I have been to see a specialist maker of visitor-guidance equipment, who sells through regional dealers to banks, utilities and public service halls. They want a wheeled reception robot: a friendly upright figure with a touchscreen on its chest, a head that turns and nods, and two arms that swing to greet and point. It speaks and listens, leads visitors to a counter at 0.7 m/s, and carries nothing. They expect to build 100 a year.

The halls are indoors, dry and crowded. Floors have 5 mm joint strips and 1 in 12 access ramps; the robot must climb these and hold still on them with the power off. Some halls have open stairs, which it must never drive down. It has to stand in a 750 mm square with its arms down, be no taller than 1.7 m, and weigh at most 65 kg, so that two people can load it into a van. Nothing that visitors touch on the screen may lie above 1,220 mm, the accessibility limit for reach. People will shove it: 100 N on a hand, the head or the screen must break nothing and should not tip it over.

It works an eight-hour shift on one charge at a mean of 60 W, and recharges within six hours, by itself or from a plug. Dealers stock 25.9 V packs and VESA 100 screens, so both stay. One button must stop all driven motion, with no restart until somebody asks for it, and staff must be able to push a dead robot aside. A dealer's technician changes the battery or a drive wheel with hand tools, leaving the upper body in place, and adds the customer's name and badge.

Works cost should stay near 5,000 euros, with no more than 15,000 spent on tooling. The maker assembles in-house and has a small machine shop; around it are the usual subcontractors for castings, plastics, sheet metal, printing, rubber, finishing and electronics.

**Design reasoning**

**A tall figure on a small base**

The hard part is a body over 1.5 m tall, inside a 750 mm square, on ramps and among people who push. I budget 50 kg, but adding up the pieces comes nearer 57, so I size the running gear for 57.

On a 5 degree ramp that mass pulls back with 57 × 9.81 × sin 5° = 49 N. Two 6.5 inch hub motors of 5 N m give 2 × 5 / 0.085 = 118 N at the floor, without gearbox or belt. Each has a spring-applied brake of 3 N m, so with the power off they hold 2 × 3 / 0.085 = 70 N.

I first consider the drive axle near the back, with castors in front. With the axle 100 mm from the rear of a 660 mm base, the front sweeps a radius of about 0.57 m, too much in a crowd. With the axle in the middle and a castor before and behind it, the base turns almost within its own outline. The price is support at three places along the robot, and at the foot or crest of a ramp the middle wheels would hang or lift the castors: 260 × tan 5° / 2 = 11.4 mm. So each drive wheel needs suspension, with 12 mm down and 14 mm up, the last 2 mm into a rubber buffer.

Each axle is clamped in a milled aluminium carrier that slides on two 12 mm hardened posts in ball bushes. Four springs press with 52 N each; with the 3.8 kg of each wheel and carrier the tyres bear 4 × 52 + 2 × 37 = 282 N, about half the weight. The castors carry the rest. Their 75 mm rollers ask about 100 N to mount a 5 mm strip, still under the motors' rated force.

Soft springs alone would let the body rock sideways. A 12.7 mm anti-roll bar joins the carriers, so the wheels rise and fall together but resist a lean. Four 60 mm anti-tip wheels hang 6 mm above the floor at the corners, 1 mm over the joint strips on a level floor. At a ramp's crest the floor comes 74 × 446 / 520 × tan 5° = 5.6 mm nearer to the rear pair, so a strip there would lift the body onto them; their height must be set anew with the wider stance described below.

**A spine that takes the shoves**

A load-bearing shell would save a frame, but every service job would then open the structure. I put four 25.4 mm square steel tubes, 1.5 mm thick, on the deck, 190 × 120 mm apart, and hang the upper body from them. A 100 N push on the head gives about 124 N m at their feet. Even if the tubes bent singly, that is 124 / 4 N m over 1,010 mm³, about 31 MPa, well inside S235 steel.

The floor plate and the frame's plates are laser-cut mild steel with welded clips. Pockets and pins locate the parts, so the welding jig can be simple. The deck is 4.76 mm aluminium, and the electronics tray and console plate are thinner aluminium sheet. Bends keep a 4 mm inside radius, with larger ones in the heavy gauges.

The 17.3 inch touchscreen sits in a console leaning back 25 degrees, with its window centred at 1,079 mm. Its VESA holes take a bent plate that hooks onto two cheeks on the frame, so the formed housing does not carry the screen.

**Joints that give way**

A worm gear motor holds an arm without current, which suits a stop button, but a forced worm strips. A 100 N push up or down on the hand of a hanging arm makes about 23 N m at the shoulder, against the motor's 3.5. A tolerance ring between motor and shaft therefore slips at 6 N m. The arm's own weight asks an estimated 1.6 N m. The absolute encoder sits behind the clutch, so the joint still knows its angle after being forced.

A sideways push acts about 0.33 m from the bearings. Two 6804 bearings 37 mm apart take 100 × 0.33 / 0.037 = 0.9 kN each, against a static rating of 2.45 kN. The arm itself is a bent 7.94 mm aluminium spine inside nylon half shells.

The same drive tilts the head, from 15 degrees down to 40 up, with its clutch set to 2.5 N m. If all 1.9 kg lay 80 mm from the axis, the head would ask 1.5 N m; the joint is rated at 2. The pan uses a 0.5 N m motor through 24 and 72 teeth, rated at 1.4 N m after losses, and its clutch slips at 4 N m. Its 25 mm shaft is hollow, with a 17 mm bore for the head's cables, and a stop at 85 degrees keeps them from winding up.

**Skins for a hundred robots**

Injection moulding would give the best shells, but one tool for a body half some 740 mm tall could use up the whole tooling allowance. Hand-laid glass fibre has cheap moulds and too many hours in each robot. I choose vacuum-formed ABS: 3 mm on the torso and 2.5 mm on the head. Front and rear shells of base, skirt and body share their tools, so ten skins need seven. This asks for about 3 degrees of draft and for edges that are trimmed afterwards. Formed parts vary, so M4 screws pass through 6 mm holes and the skins can float 1 mm each way.

Small fittings, arm shells and hands are sintered PA12, mostly painted, with no tools at all. A belt hides the waist seam and its screws. Name plate and badge are separate bonded pieces, so a dealer can add the customer's own.

**Power, sight and wiring**

The 25.9 V, 24 Ah pack lies low in the base. Its 35 cells of 4.8 Ah, seven in series and five abreast, stand 21.5 mm apart and take 151 × 108 × 70 mm of a case of 210 × 120 × 80 mm. Motors, brakes, sensors, computer, screens, bearings and switches are bought; I design a power board and a joint board. The stop button opens two motor relays in series, and a latch waits for the reset button. A pull knob releases both wheel brakes by Bowden cable, even with a flat battery. Locked open on a ramp, it would let the robot roll away, so it has no lock and springs back when let go.

A laser scanner looks out through a gap above the base. For stairs, a camera watches the floor ahead, and only over floor that it sees may the robot do 0.7 m/s. Elsewhere it keeps to 0.3 m/s (0.15 backward) and relies on cliff sensors 62 mm ahead of the front castor's contact. With 50 ms of delay and 1.2 m/s² of braking it stops in 15 + 37 = 52 mm.

Cables rise through grommets in the deck and are tied at waist and neck. The leads that cross the head's tilt hang in a free bow. The arms carry none.

**Putting it together and opening it again**

The floor plate gets castors, posts and carriers first, then battery, wheel driver and scanner, then the deck. The wheels come in from below. Frame, electronics, shoulder drives, neck and head follow, and the wiring is tried before the torso's skins go on. Console, rear shell, belt and arms close the robot.

For the battery, the rear belt, rear skirt, wheel pods and rear base cover come off; its strap's screws are reached through slots in the deck. For a wheel, the robot stands on blocks with pods and base covers off, four cap screws come out, and the wheel drops through the floor.

**Against the brief**

- Square of 750 mm: met, 638 wide and about 675 deep.
- Height: met, 1,540 mm, and about 1,560 with the head tilted back.
- Mass of 65 kg: met on paper at 50 to 57 kg; to be weighed before ballast takes up the rest.
- Screen reach: met, the window ends at 1,178 mm.
- Speed: 0.7 m/s met only over floor that the camera sees.
- Greeting and speech: the arms swing up to 120 degrees forward, and there are three loudspeakers and four microphones; speech is to be tried in a noisy hall.
- Ramps and strips: met by calculation, 118 N against 49 and about 100 N taken singly; a strip on the ramp itself draws briefly on the motors' 12 N m peak. The brakes hold 70 N. Ballast to 65 kg raises the ramp's 49 N to 56 and the strip's 100 to about 100 × (638 − 282) / (559 − 282) = 129, over the rated 118, so the wheel springs must press harder and the climb be tested.
- Stairs: to be tested. After a reversal or a turn on the spot the leading castor doesn't trail yet and leaves as little as 22 mm instead of 62, so where the camera sees no floor the robot crawls at 0.1 m/s until it does, and stops in 5 + 4 = 9 mm.
- Eight hours: met on paper, 24 × 25.9 / 60 = 10.4 h with a new pack and 0.8 × 10.4 = 8.3 h with a fifth of its capacity gone. A 20 Ah pack would start at 8.6 h and fall short once it had lost about 7%. The 60 W must still be measured over a shift.
- Recharge: a shift takes 8 × 60 / 25.9 = 18.5 Ah, back in 18.5 / (6 − 1.9) = 4.5 h with the robot on, or 24 / 6 = 4 h from flat with it switched off, through two contact strips at the rear or a socket on the back; to be tested, since current tapers near full. Recharging by itself is missed: the docking station is still to be designed, with sprung contacts for the strips, a beacon for the robot's receiver and a 29.4 V supply that is live only with the robot in place. The model doesn't have it.
- Stop, restart and pushing by hand: provided for; to be tested, the last with one hand holding the brake knob out.
- Service and customer's badge: met on paper. The battery lifts out over the rear castor's stem, 101 + 80 = 181 mm high under a deck at 190; the 170 mm tyre passes a 174 mm well, once its leads and brake cable are off; name and badge are bonded on.
- A 100 N shove breaks nothing: to be tested.
- A 100 N shove doesn't tip it: missed on the head, on a raised hand and, forward, on the screen. The head asks 143 N m, and sideways the robot resists 57 × 9.81 × 0.235 = 131. Forward and a little aside I estimate only 97. A push square into the screen's top asks 100 × cos 25° × 1.178 = 107, against about 130 backward, and holds on a level floor. Shoved or pulled forward, the screen misses too, at 97 / 1.079 = 90 N, and a lowered hand asks 94 N m, too close to 97 to count as met. The body also starts to lean on its springs at roughly 55 N m. The castors, cliff sensors and anti-tip wheels must move outward within the 750 mm square, with ballast low at the rear up to 65 kg, until the head, the screen and the hands, raised or lowered, bear 100 N from every side; the suspension's travel and springs then need working out again. The model that follows has neither the wider stance nor the ballast and the stronger springs, and its release waits for them.
- Cost: not costed. Before release the parts list must be priced against the 5,000 euros, and the seven forming tools and the welding jig against the 15,000. Formed skins on shared tools, sintered fittings, laser-cut sheet, and one drive design used three times serve it.

design.py (build123d, millimetres) builds the pieces and their assembly, and ends with product, the parts list, where each made piece names the folder of its shop programs. Part 1 of 6:

FILE: design.py
"""Wheeled reception robot with a chest touchscreen, a two-axis head and two swinging arms."""

import functools
import math
from bisect import bisect
from itertools import accumulate, groupby

from build123d import *


# ---------------------------------------------------------------- stock, holes and play
STEEL, THIN, ALU, THICK, SPINE_T = 3.42, 1.9, 3.04, 4.76, 7.94  # sheet gauges
BEND_R, HEAVY_BEND_R = 4, {THICK: 7, SPINE_T: 12}  # inside radius of the bends, and of those in the two heavy gauges
FORMED, SHELL, PRINTED = 3, 2.5, 2  # walls of the formed skins, of head and arms, and of the fittings
ACRYLIC = 3
FORM_DRAFT, FORM_PLAY = 3, 0.15  # a formed wall may run this much thicker
FOAM, FOAM_GAP = 2, 1.4  # a foam strip, and the gap that it is squeezed into
SEAM, GLUE, LEAD_IN = 0.25, 0.1, 0.5  # half a seam, a bond line, the chamfer on seats and shaft ends
CLEAR = {3: 3.4, 4: 4.5, 5: 5.5, 6: 6.6}  # clearance holes
TAP_DRILL, TAP_ROOM, POST_THREAD, UNIT_THREAD = {3: 2.5, 4: 3.3, 5: 4.2, 6: 5, 8: 6.8}, 3, 15, 6  # blind threads: drill, its depth below the thread, the thread's depth in posts and in bought units
SINK = 2.24  # a countersunk head's diameter, in thread diameters (ISO 10642)
TAPPING_PILOT, TAPPING_CLEAR, TAPPING_HEAD, TAPPING_DEEP = 2.8, 3.9, 7.4, 11  # holes for the 3.5 tapping screws
COVER_HOLE, SCREW_FLANGE = 6, (9.2, 0.8)  # the skins float 1 each way under the flanged heads of their M4 screws
SIDES = (-1, 1)  # left and right, as a visitor sees them

# ---------------------------------------------------------------- the torso's skin, from base to collar
# height, half width, half depth, fullness (2 is an ellipse)
TORSO = [(0, 281, 330, 3.5), (155, 281, 330, 3.5), (193, 275, 322, 3.5), (234, 266, 307, 3.4), (275, 251, 284, 3.3), (317, 232, 254, 3.2), (358, 211, 220, 3.1),
         (399, 190, 186, 3), (440, 173, 156, 3), (478, 161, 135, 3), (505, 158, 130, 3), (550, 158, 130, 3), (605, 163, 132, 3), (728, 177, 138, 3),
         (831, 187, 143, 3), (930, 191, 145, 3), (1010, 184, 142, 3), (1090, 174, 138, 3), (1142, 174, 138, 3), (1170, 167, 131, 2.9), (1196, 154, 122, 2.7),
         (1222, 137, 111, 2.5), (1245, 120, 100, 2.3), (1263, 102, 90, 2.15), (1290, 75, 75, 2), (1320, 48, 54, 2)]
STATION = 15  # between the sections of its loft
FLOOR_Z, GAP_LOW, GAP_HIGH, WAIST_Z, BODY_TOP, COLLAR_TOP = 28, 155, 190, 520, 1262, 1290
HEM_TOP, HEM_RISE = 199, 0.6  # the band round the foot of the skirt
SKIRT_SCREW_ANGLE, SKIRT_SCREW_Z = 16, 228
# Strips behind the side seams are bonded in the front shells; the rear shells lap over them and are screwed on, so skirt and body are closed tubes
SEAM_STRIP, SEAM_BOSS, SEAM_SCREW_Y, SEAM_SUNK = (32, 2.5), (9, 6), 9, 0.3  # width and thickness; the inserts' bosses; the screws' distance behind the seam, and their heads' under the skin
SEAM_STRIPS = {"skirt": (250, 480, (295, 425)), "waist": (545, 830, (620, 760)), "chest": (831, 1115, (900, 1040))}  # lower and upper end, heights of the screws
SONAR_X, SONAR_Z, SONAR_BEZEL, SONAR_PITCH, SONAR_CAN, SONAR_CUP = 200, 78, (63, 27), 24, 16, 21
POD_ROWS = [(262, 128, 172), (299, 90, 116)]  # x, half length, top
POD_BAND, POD_SCREW_ANGLE, POD_SCREW_Z = (6, 15), 10, 100  # the trim's distance from the base cover
NAME_Z, NAME_SIZE, NAME_CORNER, NAME_RIM, NAME_RISE = 256, (116, 68), 9, 4.5, 5
BELT_Z, BELT_H, BELT_RISE, BELT_STUD_ANGLE = 528, 51, 5.5, 9
BUCKLE_H, BUCKLE_TOP_W, BUCKLE_ROOT_W = 132, 108, 164
GRILLE, GRILLE_R, GRILLE_RING, GRILLE_HOLES, GRILLE_HOLE = (122, 108), 28, (99, 88), 36, 3.5
GRILLE_STEP, BADGE_RING, BADGE_D = 4, (76, 68), 48
SOUND_HOLE, BAFFLE_PLAY = (114, 102), 2
DEPTH_WINDOW, DEPTH_Z, EYE_D, EYE_Z, PINHOLE_D, PINHOLE_Z = (88, 23), 807, 24, 850, 10, 882
CHEST_WINDOW, CHEST_WINDOW_Z = (226, 176), 1041  # the console's cheeks pass here
HATCH, HATCH_Z, HUB_WAY = (116, 196), 970, 25
COLLAR_T, COLLAR_SIDE_Z, COLLAR_DIP = 2.6, 1251, (70, 6)  # the dip of its upper edge in front: half width, depth
COLLAR_EDGE = [(125, 1256), (100, 1246), (70, 1242), (46, 1233), (30, 1218), (24, 1204)]  # its lower edge in front: x, z
BOW_TIE = [(0, 1262), (32, 1264), (29, 1250), (21, 1241), (10, 1247), (0, 1250)]
COLLAR_BUTTONS = [(1235, 13), (1221, 10)]  # height, diameter
DOCK, DOCK_Z, DOCK_RISE, STRIP, STRIP_PITCH, STRIP_SCREWS, DOCK_SCREW_X, DOCK_LEAD = (120, 52), 124, 8, (84, 12), 24, 64, 51, 5
INFRARED, INFRARED_NOSE, INFRARED_HOLE = (20, 14, 10), 9, 10  # case of the cliff sensors and the dock's receiver

# ---------------------------------------------------------------- console: x across, y up the screen, z out of it
CONSOLE_TILT, CONSOLE_Y, CONSOLE_Z = 25, -234, 1079
BEZEL_RIM, BEZEL_FACE, BEZEL_DEEP = (215, -152, 157), (208, -122, 152), 30  # half width, lower edge, upper edge
BACK_FACE, BACK_DEEP, CONSOLE_CORNER, CONSOLE_EDGE = (202, -140, 146), 18, 20, 6
SCREEN_WINDOW, MONITOR, MONITOR_V, MONITOR_BOX = (385, 218), (398, 233, 18), 1.6, (220, 130)  # a 17.3 inch panel, 16:9, with its wider border up
GASKET_W = 4
CAMERA_D, CAMERA_V, CAMERA_BODY = 29, 127, (60, 16, 14)
SLIT, SLIT_V, SCALLOP, SCALLOP_X = (316, 5), -143, 18, 117
NICK, NICK_AT = (13, 5, 1), (-175, -118)  # the dimple under the screen's left corner: length, width, depth
SIDE_STEP, SIDE_STEP_AT, SIDE_HOLE, SIDE_HOLE_PITCH = (38, 17), (210.5, 65), 2.5, 6  # the step in the right flank: length, depth from the face; the two pinholes in it
VESA = 100  # VESA 100, M4
BLOCK, BLOCK_X, BLOCK_V = (24, 12), 150, (130, -126)  # bonded screw blocks
CONSOLE_LEAD, CONSOLE_LEAD_V, TWEETER_AT = 38, -80, (150, -95)
LEDGE_ROWS = [(911, 152, -246), (918, 165, -256), (929, 173, -262)]  # height, half width, front
LEDGE_SCREW, LEDGE_LUG = (-175, 974), (24, 5)
LEDGE_WINDOW, LEDGE_WINDOW_Y = (98, 34), -216  # in its underside, for the floor camera

# ---------------------------------------------------------------- head: x across, y up from the tilt axis, z out from the seam
TILT_Z = 1375
# depth, half width, bottom, top, fullness
HEAD_FRONT = [(0, 139, -61, 135, 3.7), (35, 137, -59, 133, 3.7), (65, 133, -52, 131, 3.8), (86, 128, -39, 130, 4), (105, 121, -24, 129, 4.3)]
HEAD_REAR = [(0, 139, -61, 135, 3.7), (16, 138, -60, 134, 3.7), (102, 137, -59, 133, 3.7)]
HEAD_EDGE, HEAD_DOME = 5.5, 70
FACE_Y, FACE_RIM, FACE_RIM_W, FACE_RIM_T, FACE_FULL, FACE_GLASS_T = 55, (114, 71), 10, 3.5, 4.3, 2
FACE_PANEL, FACE_OPENING, FACE_PANEL_SCREWS = (184, 114), (174, 108), (150, 80)  # 8 inch
FACE_BOSSES, WEB_REAR, REAR_BOSS_X, REAR_BOSS_D, REAR_BOSS_BORE = (204, 80), 75, 40, 18, 8
NECK_SLOT, NECK_SLOT_FRONT, NECK_SLOT_REAR, BARREL_GAP, BARREL_LAP, WELL_FLANGE = 124, (54, -29), (80, -13), 1.5, 10, 8  # each end of the slot: its depth, and the height of its lip
EAR_Y, EAR_D, EAR_T, EAR_CAP_D, EAR_CAP_T, EAR_SPIGOT = 40, 75, 7, 54, 6, 20
EAR_NOTCH = (EAR_SPIGOT + 1, -12, 12, EAR_SPIGOT / 2 + GLUE)  # width, reach to each side of the wall, depth
BOOM_D, BOOM_START, BOOM_DROP, BOOM_LEGS, BOOM_R, BOOM_TIP = 4, (-142, -20, 1405), 42, (68, 14), 45, (8, 22)  # an ornament; the microphones are in the crown
CROWN_ROWS = [(124, 142, 72), (140, 153, 81), (152, 157, 85), (163, 155, 83)]  # height, width, depth
CROWN_Z, CROWN_CORNER, CROWN_SCOOP, CROWN_HOLE, CROWN_HOLE_PITCH, CROWN_SCREW_X, CROWN_LEAD = 46, 22, (54, 22), 2, 5.5, 44, 12
CROWN_RIM, CROWN_GROOVE, CROWN_RIBS, CROWN_RIB_X = (63, 29), 0.8, (143, 149, 155), 65
CROWN_OUTER_ROW = (55, 142)  # four more holes to each side of the scoop
MIC_ARRAY, MIC_PITCH, MIC_PORT = (72, 40, 5), (48, 26), 2.5
NECK_ROWS = [(0, 109), (2, 104), (6, 102), (13, 102), (18, 104), (22, 109), (25, 118), (39, 118)]  # height over the disc, width
NECK_DEEP, NECK_CORNER, BARREL_R, BARREL_W, BARREL_TOP, NECK_LUG_X, DISC_D = 64, 14, 60, 120, 1389, 38, 144

# ---------------------------------------------------------------- arms
SHOULDER_X, SHOULDER_SLANT = (178, 235), 5  # the cover's rim and face; the face leans in at the top
SHOULDER_D, SHOULDER_EDGE, SHOULDER_CAP_D, SHOULDER_CAP_T, SHOULDER_BOSS_Y, SOCKET_D, SOCKET_FLANGE = 98, 14, 68, 3, 28, 90, 14
UPPER_ANGLE, UPPER_DROP, UPPER_L = 24, 31, 186  # lean of the upper arm, its start below the axis, its length
# along the arm, half depth, bulge outward, bulge inward
UPPER_ROWS = [(4, 26, 27, 12), (50, 28, 27, 19), (110, 26, 22, 22), (145, 23, 18, 18), (170, 21, 15, 15)]
UPPER_SCREWS = (40, 135)
FORE_ANGLE, FORE_DROP = 20, 26  # lean of the forearm's oval, its axis below the elbow's bend
# forward of the elbow, half height, bulge outward, bulge inward
FORE_ROWS = [(-58, 54, 33, 24), (10, 59, 39, 26), (50, 64, 47, 27), (95, 66, 50, 28), (140, 66, 43, 28), (175, 65, 31, 27), (200, 63, 21, 26)]
FORE_DOME, FORE_FULL, FORE_SCREWS, FORE_RIBS, ELBOW_NOTCH, CUFF = 44, 2.7, (-20, 172), (55, 120), (50, 48, 24), 6
TRIM_X, TRIM, TRIM_WINDOW, TRIM_T = 138, (76, 108), (44, 68), 1.5
BUTTON_D, BUTTON_H, BUTTON_AT = 15, 11, (20, -24)  # an ornament inside the left elbow; it switches nothing
SPINE_W, SPINE_TIP, HAND_SCREWS = 30, 228, (192, 218)
WRIST, PALM, PALM_AT = (28, 44, 20), (58, 72, 21), (234, -7)
FINGER, FINGER_PITCH, FINGER_JOINTS = (16, 14), 17.5, [(26, 12), (20, 30), (16, 55)]  # width and thickness; each bone's length and curl
THUMB, THUMB_ROOT, THUMB_JOINTS = (18, 16), (218, 18, 2), [(30, 62), (24, 45)]
THUMB_LEAN, THUMB_PAD = 17, 7
SNAP_BORE, SNAP_L, SNAP_FINGER, SNAP_BARB, PRY_NOTCH = 30, 9, (7, 1.2), 0.6, (8, 1.2)  # the shoulder cap's four fingers
FITTING_SEAT, HAND_SCREW_SUNK, BACKER = 4.5, 3, (12.7, 13)  # the heads' seats over the skin and in the palm; the plugs behind the skin that take the fittings' screws
CROWN_SEAT, CROWN_INSERT, INSERT = 129, 3, (4, 4)  # the head's wall under the crown, and from there to the inserts; M3 heat-set inserts

# ---------------------------------------------------------------- chassis
FLOOR_TOP, DECK_TOP = FLOOR_Z + STEEL, GAP_HIGH + THICK
TRACK, WHEEL_D, WHEEL_W, WHEEL_RIM, WHEEL_WELL = 476, 170, 42, 136, (214, 174)  # 6.5 inch hub motors; each drops out through its well
AXLE_D, AXLE_FLATS, AXLE_END, AXLE_WAY = 15, 12, 178, (176, 56)  # the axle and its cap pass through a notch in floor and post plate: its inner end, its width
AXLE_Z = WHEEL_D / 2
BRAKE, BRAKE_GAP = (76, 12), 0.5  # on the outer end of each axle
BRAKE_LEVER, BRAKE_LEVER_Z, BRAKE_LEVER_HUB = (50, 10, 2.5), 25, (20, 30)  # its release lever: reach, width, thickness; from the middle of the wheel
BRAKE_EYE, BRAKE_THROW, BRAKE_LUG, BRAKE_LUG_Y = 45, 20, 8, 30  # the cable's radius on the lever, the lever's turn; the lugs for the cable's sheath
GUIDE_X, GUIDE_PITCH, GUIDE_D, GUIDE_PLAY, GUIDE_HOLE = 196, 90, 12, 0.04, 6  # the posts float in their holes, and are tightened with the carrier on
POST_PLATE, POST_PLATE_X, POST_PLATE_HOLE = (54, 120), 184, 12
BUSH, BUSH_SPAN, BUSH_GROOVE, BUSH_RING, SPRING_WASHER = (21, 57), 46, (20, 1.3), 1.2, (13, 24, 2.5)  # linear ball bush LM12L, its DIN 471 rings, and the washer under each spring
CARRIER, CAP, CAP_SCREWS, CAP_DRAW, CAP_ROOM = (34, 120, BUSH_SPAN - 2 * BUSH_GROOVE[1]), (34, 46), (18, 28), 0.5, 60  # the room takes the tap's collet too
CARRIER_HUMP, CARRIER_NOSE, FORK_PLAY, FORK_DEEP = (58, 13), 26, 0.2, 22  # over the axle: length, height; the nose is forked for the anti-roll bar
# The springs press half the weight, 285 N, onto the tyres; the castors bear the rest and keep the body level. The foot and the crest of a 5 degree ramp take 11.3 each way
BUMP, DROOP, BUFFER_GAP = 14, 12, 12
BUFFER, BUFFER_STUD, BUFFER_NUT, BUFFER_ROOM = (25, 15), 18, 3, 6  # set to its gap on a level floor, and locked
SPRING_D, SPRING_WIRE, SPRING_COILS, SPRING_PRESS = 18, 1.8, 12, 25  # 2.1 N/mm, 52 N
BUSH_Z, CAP_Z = FLOOR_TOP + DROOP, AXLE_Z - AXLE_FLATS / 2 - THICK
CARRIER_Z, SPRING_Z = BUSH_Z + (BUSH[1] - CARRIER[2]) / 2, BUSH_Z + BUSH[1] + SPRING_WASHER[2]
CARRIER_H = CARRIER[2] + CARRIER_HUMP[1]
# The anti-roll bar lets both wheels rise and fall together, and holds the body upright at every height: about 11 kN m a radian, against 0.3 of its weight
BAR_D, BAR_R, BAR_Y, BAR_SLANT, BAR_ARM, BAR_ARM_X, BAR_END_X = 12.7, 25, -172, 10, 100, 150, 202
BAR_SEAT, BAR_SEAT_X, BAR_SEAT_SCREWS, BAR_PLAY = (20, 44, 13), 114.5, 30, 0.3  # two halves make a bearing
# ISO 8752 spring pins, inside the bearings, keep the bar from sliding
SPRING_PIN_D = 3  # nominal diameter: that of the drilled hole
SPRING_PIN_L = 20  # length
SPRING_PIN_WALL = 0.6  # wall thickness
SPRING_PIN_CHAMFER = 0.6  # length of the tapered ends
SPRING_PIN_SLOT = 0.36  # slot width, fitted
# Four anti-tip wheels hang just over the floor in the corners of the base, in the tyres' tracks, and catch the body when it leans to a side or across a corner
TIP_WHEEL, TIP_BUSH, TIP_GAP, TIP_WELL_Y, TIP_LUG, TIP_BOLT = (60, 18), (12, 22, 16), 6, 140, (44, 12, 7.94), 8  # bush: diameter, length, flanges; lug: foot, radius round the bolt, thickness
TIP_X, TIP_Y, TIP_Z = (TRACK - WHEEL_W - TIP_BUSH[1] + TIP_WHEEL[1]) / 2, 206, TIP_GAP + TIP_WHEEL[0] / 2  # the lug's outer face, on the axle
POST_ROWS, POST_D, POST_WAIST = [(131, -235), (131, -75), (150, 230)], 15.875, 8  # battery and strap come out between the rear pair
CLIFF_ROWS, CLIFF_SCREWS = [(105, -302), (245, -118), (245, 118), (105, 302)], 28  # 62 beyond each castor's tread, and in each tyre's track
CASTOR_Y, CASTOR_WELL, CASTOR_HOLE, BRIDGE, BRIDGE_FLANGE = 260, 130, 10.5, (132, 60), 22
CASTOR_D, CASTOR_W, CASTOR_FORK, CASTOR_H, CASTOR_TRAIL, CASTOR_SEAT, CASTOR_STEM, CASTOR_PIN = 75, 50, 2.5, 86, 20, 3, (10, 15), 8  # a 10 mm sill asks 160 N of the tyres' 200
FLOOR_WINDOWS = [(0, 80, 160, 100), (-58, -70, 84, 116), (58, -70, 84, 116), (0, 170, 200, 24)]  # they save mass: middle, size
DECK_RIM, DECK_WINDOWS, WINDOW_CORNER = 16, [(0, 290, 300, 84), (-225, 170, 110, 100), (225, 170, 110, 100)], 10  # so do these, outside the posts
SCANNER, SCANNER_HEAD, SCANNER_SCREWS, STAND, STAND_W, STAND_FLANGE, STAND_SCREWS = (50, 35), (41, 36), 40, (62, 25), 54, 20, 86
SCANNER_AHEAD, STAND_ACCESS = 30, 8  # of the castor; holes in shelf and deck, over the stand's screws
SCANNER_Z = CASTOR_H + STEEL + STAND[1] + THIN
SHELF_Z, SHELF_REAR, SHELF_TAIL, SHELF_HORN_X = GAP_LOW - THIN, -92, (300, -60), 261
WALL_Y, WALL_CORNER_X, WALL_END_X, WALL_TABS, WALL_TAB = -100, 258, 269, 420, 20
BATTERY, BATTERY_Y, STRAP_W, STRAP_FLANGE, STRAP_SCREWS, TRAY_L, TRAY_LIP = (210, 120, 80), 80, 50, 28, (256, 28), 180, 18
STRAP_ACCESS = 12  # slots in the deck, over the strap's screws
BATTERY_PAD, BATTERY_PAD_GAP, BATTERY_PAD_PITCH = (30, STRAP_W, 6), 4, 170  # the strap presses on the pack through two foam pads, near its legs
STRAP_H = THIN + BATTERY[2] + BATTERY_PAD_GAP
DRIVER, DRIVER_AT, DRIVER_HOLES = (97, 150, 31), (-58, -70), (60, 140)
CONVERTER, CONVERTER_Y, CONVERTER_HOLES = (74, 60, 32), -160, 86
DRIVER_SOCKETS = {"supply": (38, -52), "right": (38, 45), "right brake": (38, 27), "link": (19, 45), "left": (0, 45), "left brake": (0, 27), "stop": (-19, 10),
                  "front": (-19, -35), "left cliff": (0, -35), "right cliff": (19, -35), "rear": (-38, 45), "dock": (-38, 27)}
SOCKET_MOUTH, PORT_RISE = (7, 10), 18  # the computer's sockets lie so far from the tray
COMPUTER_SOCKETS = {-1: (-18, -6, 6, 18), 1: tuple(range(-66, 67, 12))}  # across its lower and its upper face
EAR_FLANGE = 3  # thickness of the fixing flanges of driver, converter and computer
LARGE_GROMMET, CONSOLE_GROMMET, GROMMET = (40, 32, 48), (30, 24, 36), (20, 15, 25)  # hole, bore, flange
DECK_GROMMET_X, BOARD_GROMMET, TOP_GROMMET_Y, TRAY_GROMMETS_Z = 45, (118, 172), 92, (575, 772)
CLINCH = {4: (5.4, 7.9, 2), 6: (8.7, 11, 4)}  # self-clinching nuts: shank, body, height

# ---------------------------------------------------------------- boards
BOARD_T, BOARD_CORNER, BOARD_EDGE, BOARD_RISE, BOARD_HOLE, BOARD_SPAN = 1.6, 3, 5, 10, 3.2, 150
POWER_BOARD, POWER_BOARD_Y, MAIN_FUSE_AT, MAIN_FUSE_PEG = (120, 170), 172, (-30, 53), 2.4  # on the deck, where the rear skirt uncovers its fuses and the battery's plug
POWER_PLUGS = {"battery": (-36, 72), "wheels": (-36, -72), "dock": (48, 68), "socket": (48, 50), "switch": (48, 30), "converter": (48, 14), "stop": (50, -12), "reset": (50, -22),
               "status": (50, -43), "joints": (48, -66), "pilot": (49, 40.5)}
JOINT_BOARD, JOINT_BOARD_Z = (120, 90), 835
JOINT_CHANNELS = {"right": -39, "pan": -13, "tilt": 13, "left": 39}  # x of each axis' plugs and bridge
MOTOR_PLUG_Y, ENCODER_PLUG_Y, JOINT_PLUGS = 37, -37, {"motors": (-52, 18), "link": (53, 2), "fan": (53, 22), "status": (52, -21)}

# ---------------------------------------------------------------- frame
TUBE, TUBE_WALL, TUBE_R, UPRIGHT_L, UPRIGHTS = 25.4, 1.5, 3, 952, (190, 120)
TUBE_PLAY = 0.4  # the tubes stand in pockets of the plates, flush with their outer faces
FRAME_OUT_X, FRAME_OUT_Y = (UPRIGHTS[0] + TUBE) / 2, (UPRIGHTS[1] + TUBE) / 2
RIVET_NUT, RIVET_HEAD, RIVET_FOLD, RIVET_THREAD, RIVET_NECK = (7, 9), (10, 1), (9.5, 1.3), 5.5, 5.6  # M5, as set: hole and depth, head, fold behind the wall, length of thread, bore
PANEL_X, PANEL_Y = FRAME_OUT_X + RIVET_HEAD[1], FRAME_OUT_Y + RIVET_HEAD[1]  # what is bolted to the uprights lies on those heads
FOOT, FOOT_WINDOW, FOOT_BOLTS = (240, 200), (150, 80), (140, 172)
FOOT_TOP, TOP_Z = DECK_TOP + STEEL, DECK_TOP + UPRIGHT_L
TOP_PLATE_Z = TOP_Z - STEEL
TOP_WINDOWS = [(48, 0, 54, 90), (55, 103, 66, 32), (136, 58, 28, 32)]  # they save mass high up, in each quarter: middle, size
WAIST_PLATE_TOP, WAIST_PLATE_IN, WAIST_WINDOW = 493, 56, (120, 0, 42, 76)
CLIP_W, CLIP_H, CLIP_FOOT, CLIP_HOLES = 14, 52, 34, (18, 44)
CLIP_PINS, CLIP_PIN = (19, 28), 4  # two pins through foot and plate locate a clip while it is welded
TIE, TIE_HEAD, TIE_Z, TIE_PITCH, NECK_TIE_Y = (4.8, 1.3), (5, 7.5, 6), 31, 5, 14  # a cable tie holds its cables against a clip's leg, two abreast
WAIST_TIE_X = WAIST_PLATE_IN - 4  # that leg keeps them off the waist plate's cut edge
BASE_CLIP_ANGLE, WAIST_CLIP_ANGLE, CHEST_CLIP_ANGLE = 17, 58, 46
SKIRT_BRACKET_W, SKIRT_BRACKET_FOOT, SKIRT_BRACKET_TAB, SKIRT_BRACKET_SCREWS = 16, 48, (14, 9), (22, 40)
TRAY_BOLTS_Z, PANEL_BOLTS_Z, CHEEK_BOLTS_Z = (600, 880), (880, 1060), (975, 1095)
TRAY_Z, TRAY_TONGUE, COMPUTER, COMPUTER_Z, COMPUTER_HOLES = (484, 560, 905), 100, (150, 130, 45), 672, (120, 146)
SPEAKER_RISE, SPEAKER_W, SPEAKER_FLANGE, SPEAKER_PITCH, SPEAKER_BASKET, SPEAKER_MAGNET = 40, 78, 0.8, 63, (70, 20), (50, 14)
SENSOR_HAT, SENSOR_Z, SENSOR_FLANGE, SENSOR_SCREWS = (124, 33), (838, 896), 21, (154, 36)
TONGUE, TONGUE_Z, DEPTH_DROP, DEPTH_TILT = (92, 34), 833, 20, 15  # the depth camera looks down, and sees the floor from 0.55 m ahead of the base
DEPTH_CAMERA, DEPTH_CAMERA_SCREWS, EYE_CAMERA, PRESENCE, SENSOR_BASE, SENSOR_PITCH = (90, 25, 25), 45, (22, 26), (9, 27), (32, 8), 24
PANEL_HAT, PANEL_Z, PANEL_FLANGE = (130, 57), (860, 1080), 41.5
STOP_MIDDLE, STOP_HOLE, SWITCH_AT, SWITCH_HOLE, SOCKET_AT, RESET_HOLE, SOCKET_HOLE = (-20, 1035), 22.3, (-36, 984), 20, (36, 984), (0, 984), 16.2
RELEASE_MIDDLE, RELEASE_HOLE, RELEASE_KNOB, RELEASE_BARREL, RELEASE_PULL = (32, 1035), 12.2, (24, 10, 12), 45, 16  # the brakes' release knob: diameter, room behind it, height
FAN_Z, FAN, FAN_PITCH, FAN_BORE, FAN_HUB, FAN_BLADES, VENT, VENT_PITCH = 920, (80, 25), 71.5, 76.4, 35, 7, 4, 8
PLATE_V, PLATE_FLANGE, CHEEK_Z, CHEEK_BACK = (-104, 68), 30, (958, 1119), 8  # the console's plate, and the cheeks that it hangs on
PLATE_TONGUE, PLATE_TONGUE_V, FLOOR_CAMERA_BACK = (70, 50), -111, 37  # the floor camera hangs here and looks down the screen's slope: it sees the floor from the base to 1.1 m ahead
HOOK_V, HOOK_DEEP, HOOK_ANGLE = (45, -75), 20, 45  # its upper and lower screws; it hooks over the upper pair
TWEETER, SONAR_BODY, SONAR_BACK = (70, 30, 17), (48, 22, 10), 6.2

# ---------------------------------------------------------------- the drive of the shoulders and the head's tilt, along z from the motor's face
DRIVE, DRIVE_BOLT_X = (84, 42, 46), 24
DRIVE_BEARING, DRIVE_SEAT, DRIVE_BORE, END_FLOAT = (20, 23.8, 32, 7), 2, 28, 0.1  # 6804: bore, over the inner ring, outside, width. 37 apart, each bears 0.9 of its 2.45 kN when a hand is pushed with 100 N
SHAFT_COLLAR, SHAFT_D, SHAFT_END = 23, 15, 92
CLUTCH, CLUTCH_Z, CLUTCH_GRIP = (12, 13.5, 12), 3.5, 0.08  # tolerance ring: bore, outside, width; its interference on each. It slips at 6 N m, so that a hand on an arm can't strip the worm
TILT_CLUTCH_W = 5  # the tilt's slips at 2.5 N m: the head's edge can press a finger with 45 N at most, and is pushed off it
HUB_START, HUB_L, HUB_D, HUB_FLANGE, HUB_BOSS, HUB_PILOT, HUB_PILOT_H, HUB_PCD = 68, 35.5, 38, 8, 22, 16, 2.5, 28
HUB_PIN, HUB_PIN_Z = 5, 12  # ISO 8752 spring pin, through hub and shaft
HUB_HOLES = [Rot(0, 0, 45 + 90 * k) * Pos(HUB_PCD / 2, 0) for k in range(4)]
SLIP, TIGHT = 0.03, 0.01  # off a shaft that slides into an H7 bore; onto a bearing's seat, k6
ENCODER_GAP, READER, READER_SCREWS, READER_SEAT, READER_TIP_ROOM = 0.3, (25, 35, 10), (17, 28), 6.8, 4
SMALL_RING, LARGE_RING = (40.74, 15, 27, 4), (63.66, 25, 39, 4)  # rim, bore, hub, set screws
RING_RIM, RING_TALL, RING_SET_Z = 10, 18, 14
# worm gear motors: gearbox, from the shaft to its end, motor, shaft (diameter, length, across the flat, the flat's length), bush, holes, thread and its depth
BIG_MOTOR = dict(box=(58, 40, 33), end=18, can=(31.5, 52), shaft=(8, 15, 7, 12), bush=(13, 1), holes=(48, 30), thread=(4, 6))
PAN_MOTOR = dict(box=(46, 32, 25), end=14.5, can=(24.4, 31), shaft=(6, 20, 5.5, 16), bush=(10, 2), holes=(33, 18), thread=(3, 5))
SHOULDER_MOTOR_X = 88
SHOULDER_Z = TOP_Z + DRIVE[1] / 2
HUB_FACE_X = SHOULDER_MOTOR_X + HUB_START + HUB_L

# ---------------------------------------------------------------- head pan, along z from the top of the neck plate
NECK_POSTS, NECK_POST_L, NECK_PLATE = (72, 148), 60, (96, 170)
PAN_Z = TOP_Z + NECK_POST_L + STEEL
PAN_BEARING, PAN_SEATS = (25, 28.8, 37, 7), (4, 35)  # 6805; with a spacer between the inner rings, the shaft is pressed in against a sleeve under the lower one
PAN_HOUSING, PAN_FLANGE, PAN_SPIGOT, PAN_PCD, PAN_SHOULDER, PAN_GROOVE = (45, 68), (62, 6), (42, 3), 54, 33, (39, 1.6)
PAN_SHAFT_LOW, PAN_SHAFT_TOP, PAN_BORE, PAN_NECK, PAN_TABLE, PAN_PILOT, PAN_TABLE_HOLES = -44, 77, 17, 27, (54, 7), 22, (38, 16)
PAN_PILOT_H = 9  # it locates disc and yoke, and keeps the cables off their edges
PAN_CLUTCH, PAN_CLUTCH_Z = (23.5, 25, 8), -14  # tolerance ring under the gear; it slips at 4 N m
PAN_STOP_R, PAN_STOP_NOTCH = 20.5, (2.5, 5)  # a screw's head under the table meets the ends of the housing's notch at 85 degrees, before the cables wind up
MODULE, PINION_TEETH, GEAR_TEETH, BACKLASH = 1, 24, 72, 0.08
GEAR_LOW, GEAR_W, GEAR_HUB, GEAR_HUB_TOP, GEAR_SET_Z, GEAR_NOSE, PINION_HUB = -19, 7, 40, -4, -8, 28, 16
PAN_CENTRES = MODULE * (PINION_TEETH + GEAR_TEETH) / 2
READER_DROP = 20
DISC_TOP = PAN_Z + PAN_SHAFT_TOP + ALU
YOKE_W, YOKE_BACK = 54, 25
NECK_PLUG, NECK_PLUG_AT = (14, 10, 26), (-14, 1398)  # the tilt drive unplugs here
WEB, WEB_WINDOW, WEB_REAR_X, CHEEK_H, CHEEK_RELIEF = (220, 100), (110, 44), -52, 44, 5


# ================================================================ lofts and sections
def between(rows, z):
    """The row at height z, on curves that pass through the given rows and never overshoot them."""
    rates = [[(v - u) / (b[0] - a[0]) for u, v in zip(a, b)] for a, b in zip(rows, rows[1:])]
    slopes = [rates[0], *([2 * p * q / (p + q) if p * q > 0 else 0 for p, q in zip(a, b)] for a, b in zip(rates, rates[1:])), rates[-1]]
    k = min(max(bisect([r[0] for r in rows], z) - 1, 0), len(rows) - 2)
    h = rows[k + 1][0] - rows[k][0]
    t = (z - rows[k][0]) / h
    return [(1 + 2 * t) * (1 - t) ** 2 * a + t * (1 - t) ** 2 * h * p + t * t * (3 - 2 * t) * b + t * t * (t - 1) * h * q for a, b, p, q in zip(rows[k], rows[k + 1], slopes[k], slopes[k + 1])]


@functools.cache
def torso_row(z):
    return between(TORSO, z)[1:]


def oval(a, b, n, angle):
    """A point on an oval of half sizes a and b and fullness n."""
    c, s = math.cos(math.radians(angle)), math.sin(math.radians(angle))
    r = (abs(c) ** n + abs(s) ** n) ** (-1 / n)
    return a * r * c, b * r * s


def skin_point(z, angle):
    """On the front half of the skin: angle 0 is the right seam, 90 the front. The flanks lean in by the forming draft."""
    a, b, n = torso_row(z)
    x, y = oval(1, b, n, angle)
    return Vector((a - math.tan(math.radians(FORM_DRAFT)) * y) * x, -y, z)


def skin_normal(z, angle):
    return (skin_point(z + 1, angle) - skin_point(z - 1, angle)).cross(skin_point(z, angle + 0.1) - skin_point(z, angle - 0.1)).normalized()


def under_skin(z, angle, depth):
    """The point at height z that lies depth under the skin (over it, if negative)."""
    n = skin_normal(z, angle)
    return skin_point(z, angle) - Vector(n.X, n.Y, 0) * (depth / (1 - n.Z**2))


def on_skin(z, angle=90, depth=0):
    """A place on the skin: z points out of it, x is level."""
    n = skin_normal(z, angle)
    return Plane(skin_point(z, angle) - n * depth, Vector(0, 0, 1).cross(n), n).location


def angle_at(x, z):
    """The angle at which the front skin reaches x."""
    low, high = 0, 180
    for _ in range(30):
        low, high = ((low + high) / 2, high) if skin_point(z, (low + high) / 2).X > x else (low, (low + high) / 2)
    return low


def skin_section(z, depth, past=0):
    """The whole outline at z; with past, the front half and its draft carried on so far behind the seam."""
    front = [under_skin(z, 7.5 * k, depth) for k in range(25)]
    front[0], front[-1] = Vector(front[0].X, 0, z), Vector(front[-1].X, 0, z)
    edge = Edge.make_spline(front, parameters=list(range(25)))
    if not past:
        return Wire([edge, Edge.make_spline([Vector(-p.X, -p.Y, z) for p in front], parameters=list(range(25)))])
    wide = front[0].X + past * math.tan(math.radians(FORM_DRAFT))
    corners = [front[-1], Vector(-wide, past, z), Vector(wide, past, z), front[0]]
    return Wire([edge, *(Edge.make_line(p, q) for p, q in zip(corners, corners[1:]))])


@functools.cache
def drum(depth=0, past=0):
    """The base as a solid, depth under its skin; it runs on below and above."""
    return Solid.extrude(Face(skin_section(0, depth, past)), (0, 0, GAP_LOW + 2 * STATION))


@functools.cache
def skin(depth=0, past=0):
    """The torso as a solid, depth under its skin, from below the skirt to above the collar."""
    return Solid.make_loft([skin_section(k * STATION, depth, past) for k in range(GAP_LOW // STATION - 1, COLLAR_TOP // STATION + 2)])


def arcs(points):
    """A closed outline of arcs, each through three points."""
    points = [Vector(p[0], p[1]) for p in (*points, points[0])]
    return Face(Wire([Edge.make_three_point_arc(*points[k:k + 3]) for k in range(0, len(points) - 2, 2)]))


def plate_outline(z, depth):
    """The outline of a level plate that stays depth under the skin."""
    half = [under_skin(z, 7.5 * k, depth) for k in range(24)]
    return arcs([(s * p.X, s * p.Y * (k > 0)) for s in (1, -1) for k, p in enumerate(half)])


def oval_face(a, b, n):
    return arcs([oval(a, b, n, 7.5 * k + 7.5) for k in range(48)])


def folded(points, t):
    """The section of a sheet t thick whose middle runs through points, with a bend at each corner."""
    points, sides = [Vector(*p) for p in points], []
    ways = [(b - a).normalized() for a, b in zip(points, points[1:])]
    for side in SIDES:
        out = [Vector(-w.Y, w.X) * (side * t / 2) for w in ways]
        here, edges = points[0] + out[0], []
        for k, corner in enumerate(points[1:-1]):
            back = (HEAVY_BEND_R.get(t, BEND_R) + t / 2) * math.tan(math.radians(ways[k].get_angle(ways[k + 1])) / 2)
            start, end = corner - ways[k] * back + out[k], corner + ways[k + 1] * back + out[k + 1]
            edges += [Edge.make_line(here, start), Edge.make_tangent_arc(start, ways[k], end)]
            here = end
        sides.append([*edges, Edge.make_line(here, points[-1] + out[-1])])
    one, other = sides
    return Face(Wire([*one, *other, Edge.make_line(one[0] @ 0, other[0] @ 0), Edge.make_line(one[-1] @ 1, other[-1] @ 1)]))


def hat(inside, high, flange, t):
    """The section of a hat: flanges on y = 0, room inside wide and high under its top."""
    x, y = (inside + t) / 2, high + t / 2
    return folded([(-x - flange, t / 2), (-x, t / 2), (-x, y), (x, y), (x, t / 2), (x + flange, t / 2)], t)


def grid(dx, dy, z=0):
    return [Pos(i * dx / 2, j * dy / 2, z) for j in SIDES for i in SIDES]


def pair(dx, y=0, z=0):
    return [Pos(i * dx / 2, y, z) for i in SIDES]


def sunk(d, depth=12):
    """A clearance hole for a countersunk screw, at each place of the builder."""
    CounterSinkHole(CLEAR[d] / 2, SINK * d / 2, depth, counter_sink_angle=90)


def revolved(points):
    """A round body from its half section: radius, z."""
    return Solid.revolve(Face(Wire.make_polygon([(r, 0, z) for r, z in points])), 360, Axis.Z)


def ring(bore, outside, low, high):
    return revolved([(bore / 2, low), (outside / 2, low), (outside / 2, high), (bore / 2, high)])


def rod(d, low, high, angle=0):
    """A round, d across at low, that grows toward high by angle."""
    return revolved([(0, low), (d / 2, low), (d / 2 + (high - low) * math.tan(math.radians(angle)), high), (0, high)])


def section(x, y0, y1, z0, z1, n, mid, slope, side):
    """The outline across X at x: y0 to y1 wide at height mid, z0 to z1 high. n: 2 an ellipse, 3 full, 6 nearly square; (above, below) if they differ. Both halves lean in from mid by slope, the draft."""
    y, half, edges = (y0 + y1) / 2, (y1 - y0) / 2, []
    for high, power in zip((z1 - mid, z0 - mid), n if isinstance(n, tuple) else (n, n)):
        if abs(high) < 1e-6:
            edges.append(Edge.make_line((x, y1, mid), (x, y0, mid)))
            continue
        lean = min(slope * abs(high), 0.6 * half)
        turns = [k * math.pi / 400 for k in range(401)]
        rise = [abs(math.sin(t)) ** (2 / power) if 0 < k < 400 else 0 for k, t in enumerate(turns)]
        fine = [Vector(x, y + (half - lean * r) * math.copysign(abs(math.cos(t)) ** (2 / power), math.cos(t)), mid + high * r) for t, r in zip(turns, rise)]
        run = [0, *accumulate((b - a).length for a, b in zip(fine, fine[1:]))]
        spots = [(bisect(run, s := run[-1] * k / 12) - 1, s) for k in range(1, 12)]
        points = [fine[0], *(fine[i] + (fine[i + 1] - fine[i]) * ((s - run[i]) / (run[i + 1] - run[i])) for i, s in spots), fine[-1]]
        ways = [Vector(0, -lean, way * high).normalized() * (run[-1] / 12) for way in (1, -1)]
        edges.append(Edge.make_spline(points, ways, parameters=list(range(13)), scale=False))
    return Wire([edges[side < 0], Edge.make_line((x, y0, mid), (x, y1, mid))] if side else edges)


def rounded(s, depth, how):
    """Rows that close the end s over depth: a "dome", a barrel about "y" or "z" (which narrows at its tip, for draft), or "flat" with an edge of that radius."""
    x, y0, y1, z0, z1, n, mid = s
    y, out = (y0 + y1) / 2, []
    for f in (0.12, 0.2, 0.3, 0.4, 0.5, 0.6, 0.7, 0.8, 0.87, 0.93, 0.97, 0.99, 1):
        fy, fz = {"dome": (f, f), "y": (1, f), "z": (f, 1 - (1 - f) ** 4 * 1.3), "flat": (1, 1)}[how]
        edge = abs(depth) * (1 - f) * (how == "flat")
        out.append((x + depth * (1 - math.sqrt(1 - f * f)), y + (y0 - y) * fy + edge, y + (y1 - y) * fy - edge, mid + (z0 - mid) * fz + edge, mid + (z1 - mid) * fz - edge, n, mid))
    return out


def even(rows):
    """Rows at even steps, on curves that pass through the given ones and never overshoot them: a loft through uneven sections bulges."""
    flat = [(*r[:5], *(r[5] if isinstance(r[5], tuple) else (r[5], r[5])), r[6]) for r in rows]
    steps = [math.hypot(b[0] - a[0], max(abs(v - u) for u, v in zip(a[1:5], b[1:5]))) for a, b in zip(flat, flat[1:])]
    rates = [[(v - u) / h for u, v in zip(a, b)] for a, b, h in zip(flat, flat[1:], steps)]
    slopes = [rates[0], *([2 * p * q / (p + q) if p * q > 0 else 0 for p, q in zip(a, b)] for a, b in zip(rates, rates[1:])), rates[-1]]
    out, count = [], min(max(round(sum(steps) / 15), 20), 40)
    for i in range(count):
        s, k = i * sum(steps) / (count - 1), 0
        while k < len(steps) - 1 and s > steps[k]:
            s, k = s - steps[k], k + 1
        t, h = s / steps[k], steps[k]
        r = [(1 + 2 * t) * (1 - t) ** 2 * a + t * (1 - t) ** 2 * h * p + t * t * (3 - 2 * t) * b + t * t * (t - 1) * h * q for a, b, p, q in zip(flat[k], flat[k + 1], slopes[k], slopes[k + 1])]
        out.append((*r[:5], (r[5], r[6]), r[7]))
    return out


def laid(rows, wall, start, end, past):
    rows = [(*r[:5], r[5] if len(r) > 5 else 2.5, r[6] if len(r) > 6 else (r[3] + r[4]) / 2) for r in rows]
    if wall:
        slope = lambda k, i: (rows[min(k + 1, len(rows) - 1)][i] - rows[max(k - 1, 0)][i]) / (rows[min(k + 1, len(rows) - 1)][0] - rows[max(k - 1, 0)][0])
        rows = [(r[0], *(r[i] + wall * math.hypot(1, slope(k, i)) * (1 if i % 2 else -1) for i in range(1, 5)), *r[5:]) for k, r in enumerate(rows)]
    for way, how in ((1, start), (-1, end)):
        first, rest = (rows[0], rows[1:]) if way > 0 else (rows[-1], rows[-2::-1])
        first = (first[0] + way * (wall if how else -past * bool(wall)), *first[1:])
        rows = ((rounded(first, way * max(how[0] - wall, 1), how[1]) if how else [first]) + rest)[::way]
    return even(rows)


def body(rows, wall=0.0, start=None, end=None, side=0, past=1.0, draft=1.5, at=Plane.XY):
    """A smooth solid along X through rows (x, y0, y1, z0, z1, n, mid); n and mid may be left off; mid = z0 (a flat bottom) is for solid bodies with square or dome ends only.
    start, end: (depth, "dome", "y", "z" or "flat") closes that end inside the first or last x, round or with an edge radius, and the next row lies further in than depth; None cuts it square and leaves it open.
    With wall: the room inside, which runs past an open end. side: 1 or -1 gives only what lies above or below mid; a room then reaches 1 past it, so that a half shell is the one less the other. at: where X, Y and Z lie."""
    rows = [(*r[:6], r[6] - side * bool(wall)) for r in laid(rows, wall, start, end, past)]
    near = [(rows[max(k - 1, 0)], rows[min(k + 1, len(rows) - 1)]) for k in range(len(rows))]
    steep = [min(math.hypot(1, max(abs(b[1] - a[1]), abs(b[2] - a[2])) / (b[0] - a[0])), 4) for a, b in near]
    return Solid.make_loft([at * section(*r, math.tan(math.radians(draft)) * s, side) for r, s in zip(rows, steep)])


# ================================================================ formed skins of base, skirt and body; each faces -y
UP, DOWN = (Align.CENTER, Align.CENTER, Align.MIN), (Align.CENTER, Align.CENTER, Align.MAX)
TURN, FLIP = Rot(0, 0, 180), Rot(180, 0, 0)
BOTH_WAYS = (Location(), TURN)


def clip_place(z, angle, way):
    """Where a cover clip stands (way 1) or hangs (-1) on a plate at z, with its leg against the skin."""
    mid = z + way * sum(CLIP_HOLES) / 2
    p, n = under_skin(mid, angle, FORMED), skin_normal(mid, angle)
    n = Vector(n.X, n.Y, 0).normalized()
    step = CLIP_W / 2 / (under_skin(mid, angle + 0.5, FORMED) - under_skin(mid, angle - 0.5, FORMED)).length
    sag = max((p - under_skin(z + way * h, angle + s * step, FORMED)).dot(n) for s in SIDES for h in (BEND_R + STEEL, *CLIP_HOLES, CLIP_H))
    p -= n * (sag + GLUE)
    return Plane((p.X, p.Y, z), n, (0, 0, way)).location


def cover_screws(z, angle, way, holes=CLIP_HOLES):
    """The heads of the screws that go through the skin into the two front clips of a level."""
    clips = [(clip_place(z, a, way), a) for a in (angle, 180 - angle)]
    faces = [(Plane(c * Pos(0, 0, h) * Rot(0, 90, 0)), [skin_point(z + way * h + s * SCREW_FLANGE[0] / 2, a) for s in SIDES]) for c, a in clips for h in holes]
    return [f.offset(max((p - f.origin).dot(f.z_dir) for p in rim)).location for f, rim in faces]


CLIP_LEVELS = {"base": (FLOOR_TOP, BASE_CLIP_ANGLE, 1), "waist": (WAIST_PLATE_TOP, WAIST_CLIP_ANGLE, 1), "chest": (TOP_PLATE_Z, CHEST_CLIP_ANGLE, -1)}
CLIPS = {name: [turn * clip_place(z, a, way) for turn in BOTH_WAYS for a in (angle, 180 - angle)] for name, (z, angle, way) in CLIP_LEVELS.items()}
BASE_SCREWS = cover_screws(*CLIP_LEVELS["base"])
SKIRT_STUDS = [on_skin(SKIRT_SCREW_Z, a) for a in (SKIRT_SCREW_ANGLE, 180 - SKIRT_SCREW_ANGLE)]
SKIRT_SCREWS = [*cover_screws(*CLIP_LEVELS["waist"], CLIP_HOLES[:1]), *SKIRT_STUDS]
BODY_SCREWS = [*cover_screws(*CLIP_LEVELS["waist"], CLIP_HOLES[1:]), *cover_screws(*CLIP_LEVELS["chest"])]
SONARS = [on_skin(SONAR_Z, angle_at(x, SONAR_Z)) for x in (-SONAR_X, 0, SONAR_X)]
SONAR_HOLES = [sonar * can for sonar in SONARS for can in pair(SONAR_PITCH)]
POD_STUDS = [on_skin(POD_SCREW_Z, a) for a in (POD_SCREW_ANGLE, 180 - POD_SCREW_ANGLE)]
POD_SCREWS = [POD_STUDS[0], TURN * POD_STUDS[1]]  # of the right pod, one in each cover
BELT_STUDS = [on_skin(BELT_Z, a) for a in (BELT_STUD_ANGLE, 180 - BELT_STUD_ANGLE)]
HUB_WAYS = [Pos(s * SHOULDER_X[0], 0, SHOULDER_Z) * Rot(0, s * 90, 0) for s in SIDES]  # the shoulder hubs pass at the seam
DOCK_AT = on_skin(DOCK_Z)
DOCK_STUDS = [on_skin(DOCK_Z, angle_at(s * DOCK_SCREW_X, DOCK_Z)) for s in SIDES]
STRIPS = [Pos(0, s * STRIP_PITCH / 2) for s in SIDES]


def seam_studs(side, *strips):
    """The screws of these seam strips, in a rear shell as it is formed; fitted, they lie on the left (-1) or the right (1)."""
    heights = [z for strip in strips for z in SEAM_STRIPS[strip][2]]
    return [on_skin(z, 90 + side * math.degrees(math.acos(SEAM_SCREW_Y / torso_row(z)[1]))) for z in heights]


SKIRT_SEAM_SCREWS, BODY_SEAM_SCREWS = ([stud for strip in strips for side in (1, -1) for stud in seam_studs(side, strip)] for strips in (["skirt"], ["waist", "chest"]))


@functools.cache
def formed_half(low, high, solid=skin):
    """The front half of the skin between two heights, as it leaves the former."""
    with BuildPart() as half:
        add(solid(0))
        with Locations((0, -SEAM, low)):
            Box(700, 350, high - low, align=(Align.CENTER, Align.MAX, Align.MIN), mode=Mode.INTERSECT)
        add(solid(FORMED), mode=Mode.SUBTRACT)
    return half.part


@functools.cache
def make_base_front():
    with BuildPart() as cover:
        add(formed_half(FLOOR_Z, GAP_LOW, drum))
        with Locations(*BASE_SCREWS):
            Hole(COVER_HOLE / 2, 12)
        with Locations(*POD_STUDS):
            Hole(TAPPING_CLEAR / 2, 12)
        with Locations(*SONAR_HOLES):
            Hole((SONAR_CAN + 0.5) / 2, 12)
    return cover.part


def make_base_rear():
    with BuildPart() as cover:
        add(make_base_front())
        with Locations(DOCK_AT):
            Hole(INFRARED_HOLE / 2, 12)
        with Locations(*[DOCK_AT * strip for strip in STRIPS]):
            Hole(DOCK_LEAD / 2, 12)
        with Locations(*DOCK_STUDS):
            Hole(TAPPING_CLEAR / 2, 12)
    return cover.part

def hemmed(depth, past=0):
    """The torso with the band round its foot, depth under their surface."""
    with BuildPart() as torso:
        add(skin(depth - HEM_RISE, past))
        split(bisect_by=Plane.XY.offset(HEM_TOP - 0.7 * depth), keep=Keep.BOTTOM)
        add(skin(depth, past))
    return torso.part


def skirt(low):
    with BuildPart() as shell:
        add(formed_half(low, WAIST_Z - SEAM, hemmed))
        with Locations(*SKIRT_SCREWS):
            Hole(COVER_HOLE / 2, 12)
    return shell.part


def sound_hole(inset=0):
    with BuildSketch(Plane.XZ) as hole:
        with Locations((0, BELT_Z)):
            RectangleRounded(SOUND_HOLE[0] - 2 * inset, SOUND_HOLE[1] - 2 * inset, GRILLE_R - inset)
    return hole.sketch


def make_skirt_front():
    with BuildPart() as shell:
        add(skirt(GAP_HIGH + SEAM))
        extrude(sound_hole(), 200, mode=Mode.SUBTRACT)
    return shell.part


def make_skirt_rear():  # reaches down to the base cover
    with BuildPart() as shell:
        add(skirt(GAP_LOW + 2 * SEAM))
        with Locations(*[stud * Pos(0, 0, -SEAM_SUNK) for stud in SKIRT_SEAM_SCREWS]):
            sunk(3)
    return shell.part


@functools.cache
def body_shell():
    with BuildPart() as shell:
        add(formed_half(WAIST_Z + SEAM, BODY_TOP))
        with Locations(*BODY_SCREWS):
            Hole(COVER_HOLE / 2, 12)
        with Locations(*BELT_STUDS):
            Hole(TAPPING_CLEAR / 2, 12)
        with Locations(*HUB_WAYS):
            Hole(HUB_WAY / 2, 35)
    return shell.part


def make_body_front():
    with BuildPart() as shell:
        add(body_shell())
        extrude(sound_hole(), 200, mode=Mode.SUBTRACT)
        with BuildSketch(Plane.XZ):
            with Locations((0, CHEST_WINDOW_Z)):
                RectangleRounded(*CHEST_WINDOW, BEND_R)
            with Locations((0, DEPTH_Z)):
                SlotOverall(*DEPTH_WINDOW)
            for z, d in ((EYE_Z, EYE_D), (PINHOLE_Z, PINHOLE_D)):
                with Locations((0, z)):
                    Circle(d / 2)
        extrude(amount=200, mode=Mode.SUBTRACT)
    return shell.part


def make_body_rear():
    with BuildPart() as shell:
        add(body_shell())
        with BuildSketch(Plane.XZ):
            with Locations((0, HATCH_Z)):
                RectangleRounded(*HATCH, 3 * BEND_R)
        extrude(amount=200, mode=Mode.SUBTRACT)
        with Locations(*[stud * Pos(0, 0, -SEAM_SUNK) for stud in BODY_SEAM_SCREWS]):
            sunk(3)
    return shell.part


def seam_strip(name, side):
    low, high, _ = SEAM_STRIPS[name]
    face, studs = FORMED + FORM_PLAY, [TURN * stud for stud in seam_studs(side, name)]
    with BuildPart() as strip:
        with Locations((side * 200, 0, low)):
            Box(200, SEAM_STRIP[0], high - low, align=UP)
        add(skin(face), mode=Mode.INTERSECT)
        add(skin(face + SEAM_STRIP[1]), mode=Mode.SUBTRACT)
        with Locations(*[stud * Pos(0, 0, -face - 1) for stud in studs]):
            Cylinder(SEAM_BOSS[0] / 2, SEAM_BOSS[1] - 1, align=DOWN)
        with Locations(*studs):
            Hole(INSERT[0] / 2, 12)
    return strip.part


def make_right_skirt_strip():
    return seam_strip("skirt", 1)


def make_left_skirt_strip():
    return seam_strip("skirt", -1)


def make_right_waist_strip():
    return seam_strip("waist", 1)


def make_left_waist_strip():
    return seam_strip("waist", -1)


def make_right_chest_strip():
    return seam_strip("chest", 1)


def make_left_chest_strip():
    return seam_strip("chest", -1)


def make_screw_plug():
    with BuildPart() as plug:
        Cylinder(BACKER[0] / 2, BACKER[1], align=DOWN)
        Hole(TAPPING_PILOT / 2, BACKER[1])
    return plug.part


def round_window(d):
    with BuildPart() as window:
        Cylinder(d / 2 - GLUE, ACRYLIC, align=UP)
    return window.part


def make_eye_window():
    return round_window(EYE_D)


def make_pinhole_window():
    return round_window(PINHOLE_D)


def make_camera_window():
    return round_window(CAMERA_D)


def make_depth_window():
    with BuildPart() as window:
        with BuildSketch():
            SlotOverall(DEPTH_WINDOW[0] - 2 * GLUE, DEPTH_WINDOW[1] - 2 * GLUE)
        extrude(amount=ACRYLIC)
    return window.part


# ================================================================ fittings that lie on the skin
def overlay(outline, inner, outer):
    """What lies between two heights over the skin, inside an outline drawn on the front view."""
    with BuildPart() as layer:
        extrude(outline, 320, dir=(0, -1, 0))
        add(skin(-outer), mode=Mode.INTERSECT)
        add(skin(-inner), mode=Mode.SUBTRACT)
    return layer.part


def screw_seats(studs, seat):
    """A sunk seat for a tapping screw, so far over the skin, at each stud."""
    with BuildPart() as drills:
        with Locations(*[stud * Pos(0, 0, seat) for stud in studs]):
            Cylinder(TAPPING_HEAD / 2, 25, align=UP)
            Cylinder(TAPPING_CLEAR / 2, seat + 2, align=DOWN)
    return drills.part


def sonar_bezel(place):
    with BuildPart() as bezel:
        with BuildSketch(Plane.XY.offset(2)):
            SlotOverall(*SONAR_BEZEL)
        extrude(amount=-8)
        fillet(bezel.edges().group_by(Axis.Z)[-1], 1.2)
        with Locations(*pair(SONAR_PITCH, z=2)):
            CounterSinkHole(SONAR_CAN / 2 + 2 * GLUE, SONAR_CUP / 2, 10, counter_sink_angle=130)
        add(place.inverse() * drum(-GLUE), mode=Mode.SUBTRACT)
    return bezel.part


def make_middle_sonar_bezel():
    return sonar_bezel(SONARS[1])


def make_corner_sonar_bezel():
    return sonar_bezel(SONARS[2])


def pod_body(depth):
    """The arch over a wheel, depth under its surface; it runs on below the base."""
    with BuildPart() as pod:
        for x, half, top in POD_ROWS:
            with BuildSketch(Plane.YZ.offset(x - depth * (x == POD_ROWS[-1][0]))) as arch:
                with Locations((0, top - 1.5 * depth)):
                    Rectangle(2 * half - 2.6 * depth, top - 1.5 * depth, align=(Align.CENTER, Align.MAX))
                fillet(arch.vertices().group_by(Axis.Y)[-1], 0.85 * half - 1.3 * depth)
        loft()
    return pod.part


def make_wheel_pod():
    face = POD_ROWS[-1][0]
    with BuildPart() as pod:
        add(pod_body(0))
        add(pod_body(PRINTED), mode=Mode.SUBTRACT)
        with BuildPart():  # a boss for each screw
            with Locations(*POD_SCREWS):
                Cylinder(TAPPING_HEAD / 2 + PRINTED, 60)
            add(pod_body(PRINTED / 2), mode=Mode.INTERSECT)
        add(screw_seats(POD_SCREWS, FITTING_SEAT), mode=Mode.SUBTRACT)
        add(drum(-GLUE), mode=Mode.SUBTRACT)
        with Locations((face, 0, FLOOR_Z)):
            Box(100, 300, GAP_LOW - FLOOR_Z, align=UP, mode=Mode.INTERSECT)
    return pod.part


def make_pod_trim():
    with BuildPart() as trim:
        add(pod_body(-TRIM_T))
        add(pod_body(-GLUE), mode=Mode.SUBTRACT)
        add(drum(-POD_BAND[1]), mode=Mode.INTERSECT)
        add(drum(-POD_BAND[0]), mode=Mode.SUBTRACT)
        with Locations((POD_ROWS[-1][0], 0, FLOOR_Z)):
            Box(100, 300, GAP_LOW - FLOOR_Z, align=UP, mode=Mode.INTERSECT)
    return trim.part


def name_outline(inset):
    with BuildSketch() as outline:
        Rectangle(NAME_SIZE[0] - 2 * inset, NAME_SIZE[1] - 2 * inset)
        chamfer(outline.vertices(), NAME_CORNER - 0.6 * inset)
    return outline.sketch


def make_name_frame():
    with BuildPart() as frame:
        extrude(Pos(0, 0, NAME_RISE) * name_outline(0), -NAME_RISE - 8)
        chamfer(frame.edges().group_by(Axis.Z)[-1], 1)
        extrude(Pos(0, 0, NAME_RISE) * name_outline(NAME_RIM), -ACRYLIC - LEAD_IN, mode=Mode.SUBTRACT)  # seat of the plate
        extrude(name_outline(3 * NAME_RIM), 10, both=True, mode=Mode.SUBTRACT)  # opens the seat's middle, where it would be thin over the skin's crest
        add(on_skin(NAME_Z).inverse() * skin(-GLUE), mode=Mode.SUBTRACT)
    return frame.part


def make_name_plate():
    with BuildPart() as plate:
        extrude(name_outline(NAME_RIM + 2 * GLUE), ACRYLIC)
    return plate.part


def belt_outline(buckle, inset):
    h, top, root = BELT_H / 2 - inset, BUCKLE_H / 2 - inset, BUCKLE_ROOT_W / 2 - inset / 2
    with BuildSketch(Plane.XZ.offset(SEAM if inset == 0 else -1)) as outline:
        with Locations((0, BELT_Z)):
            if buckle:
                quarter = [(200, h), (root, h), (BUCKLE_TOP_W / 2 - inset / 2, top)]
                upper = [*quarter, *[(-x, z) for x, z in quarter[::-1]]]
                Polygon(*upper, *[(-x, -z) for x, z in upper], align=None)
            else:
                Rectangle(400, 2 * h)
        if buckle:
            fillet([v for v in outline.vertices() if abs(v.X) < BUCKLE_ROOT_W], 18)
    return outline.sketch


def belt(buckle):
    """A channel that hides the waist's seam and screws."""
    with BuildPart() as half:
        extrude(belt_outline(buckle, 0), 200, dir=(0, -1, 0))
        add(skin(-BELT_RISE), mode=Mode.INTERSECT)
        with BuildPart(mode=Mode.SUBTRACT):
            extrude(belt_outline(buckle, PRINTED), 200, dir=(0, -1, 0))
            add(skin(PRINTED - BELT_RISE), mode=Mode.INTERSECT)
        with Locations(*[stud * Pos(0, 0, -1) for stud in BELT_STUDS]):
            Cylinder(TAPPING_HEAD / 2 + 2.3, BELT_RISE + 3, align=UP)
        add(screw_seats(BELT_STUDS, FITTING_SEAT), mode=Mode.SUBTRACT)
        add(skin(-1.5 * GLUE), mode=Mode.SUBTRACT)
    return half.part


def make_belt_front():
    with BuildPart() as half:
        add(belt(True))
        extrude(sound_hole(), 200, mode=Mode.SUBTRACT)
    return half.part


def make_belt_rear():
    with BuildPart() as half:
        add(belt(False))
    return half.part
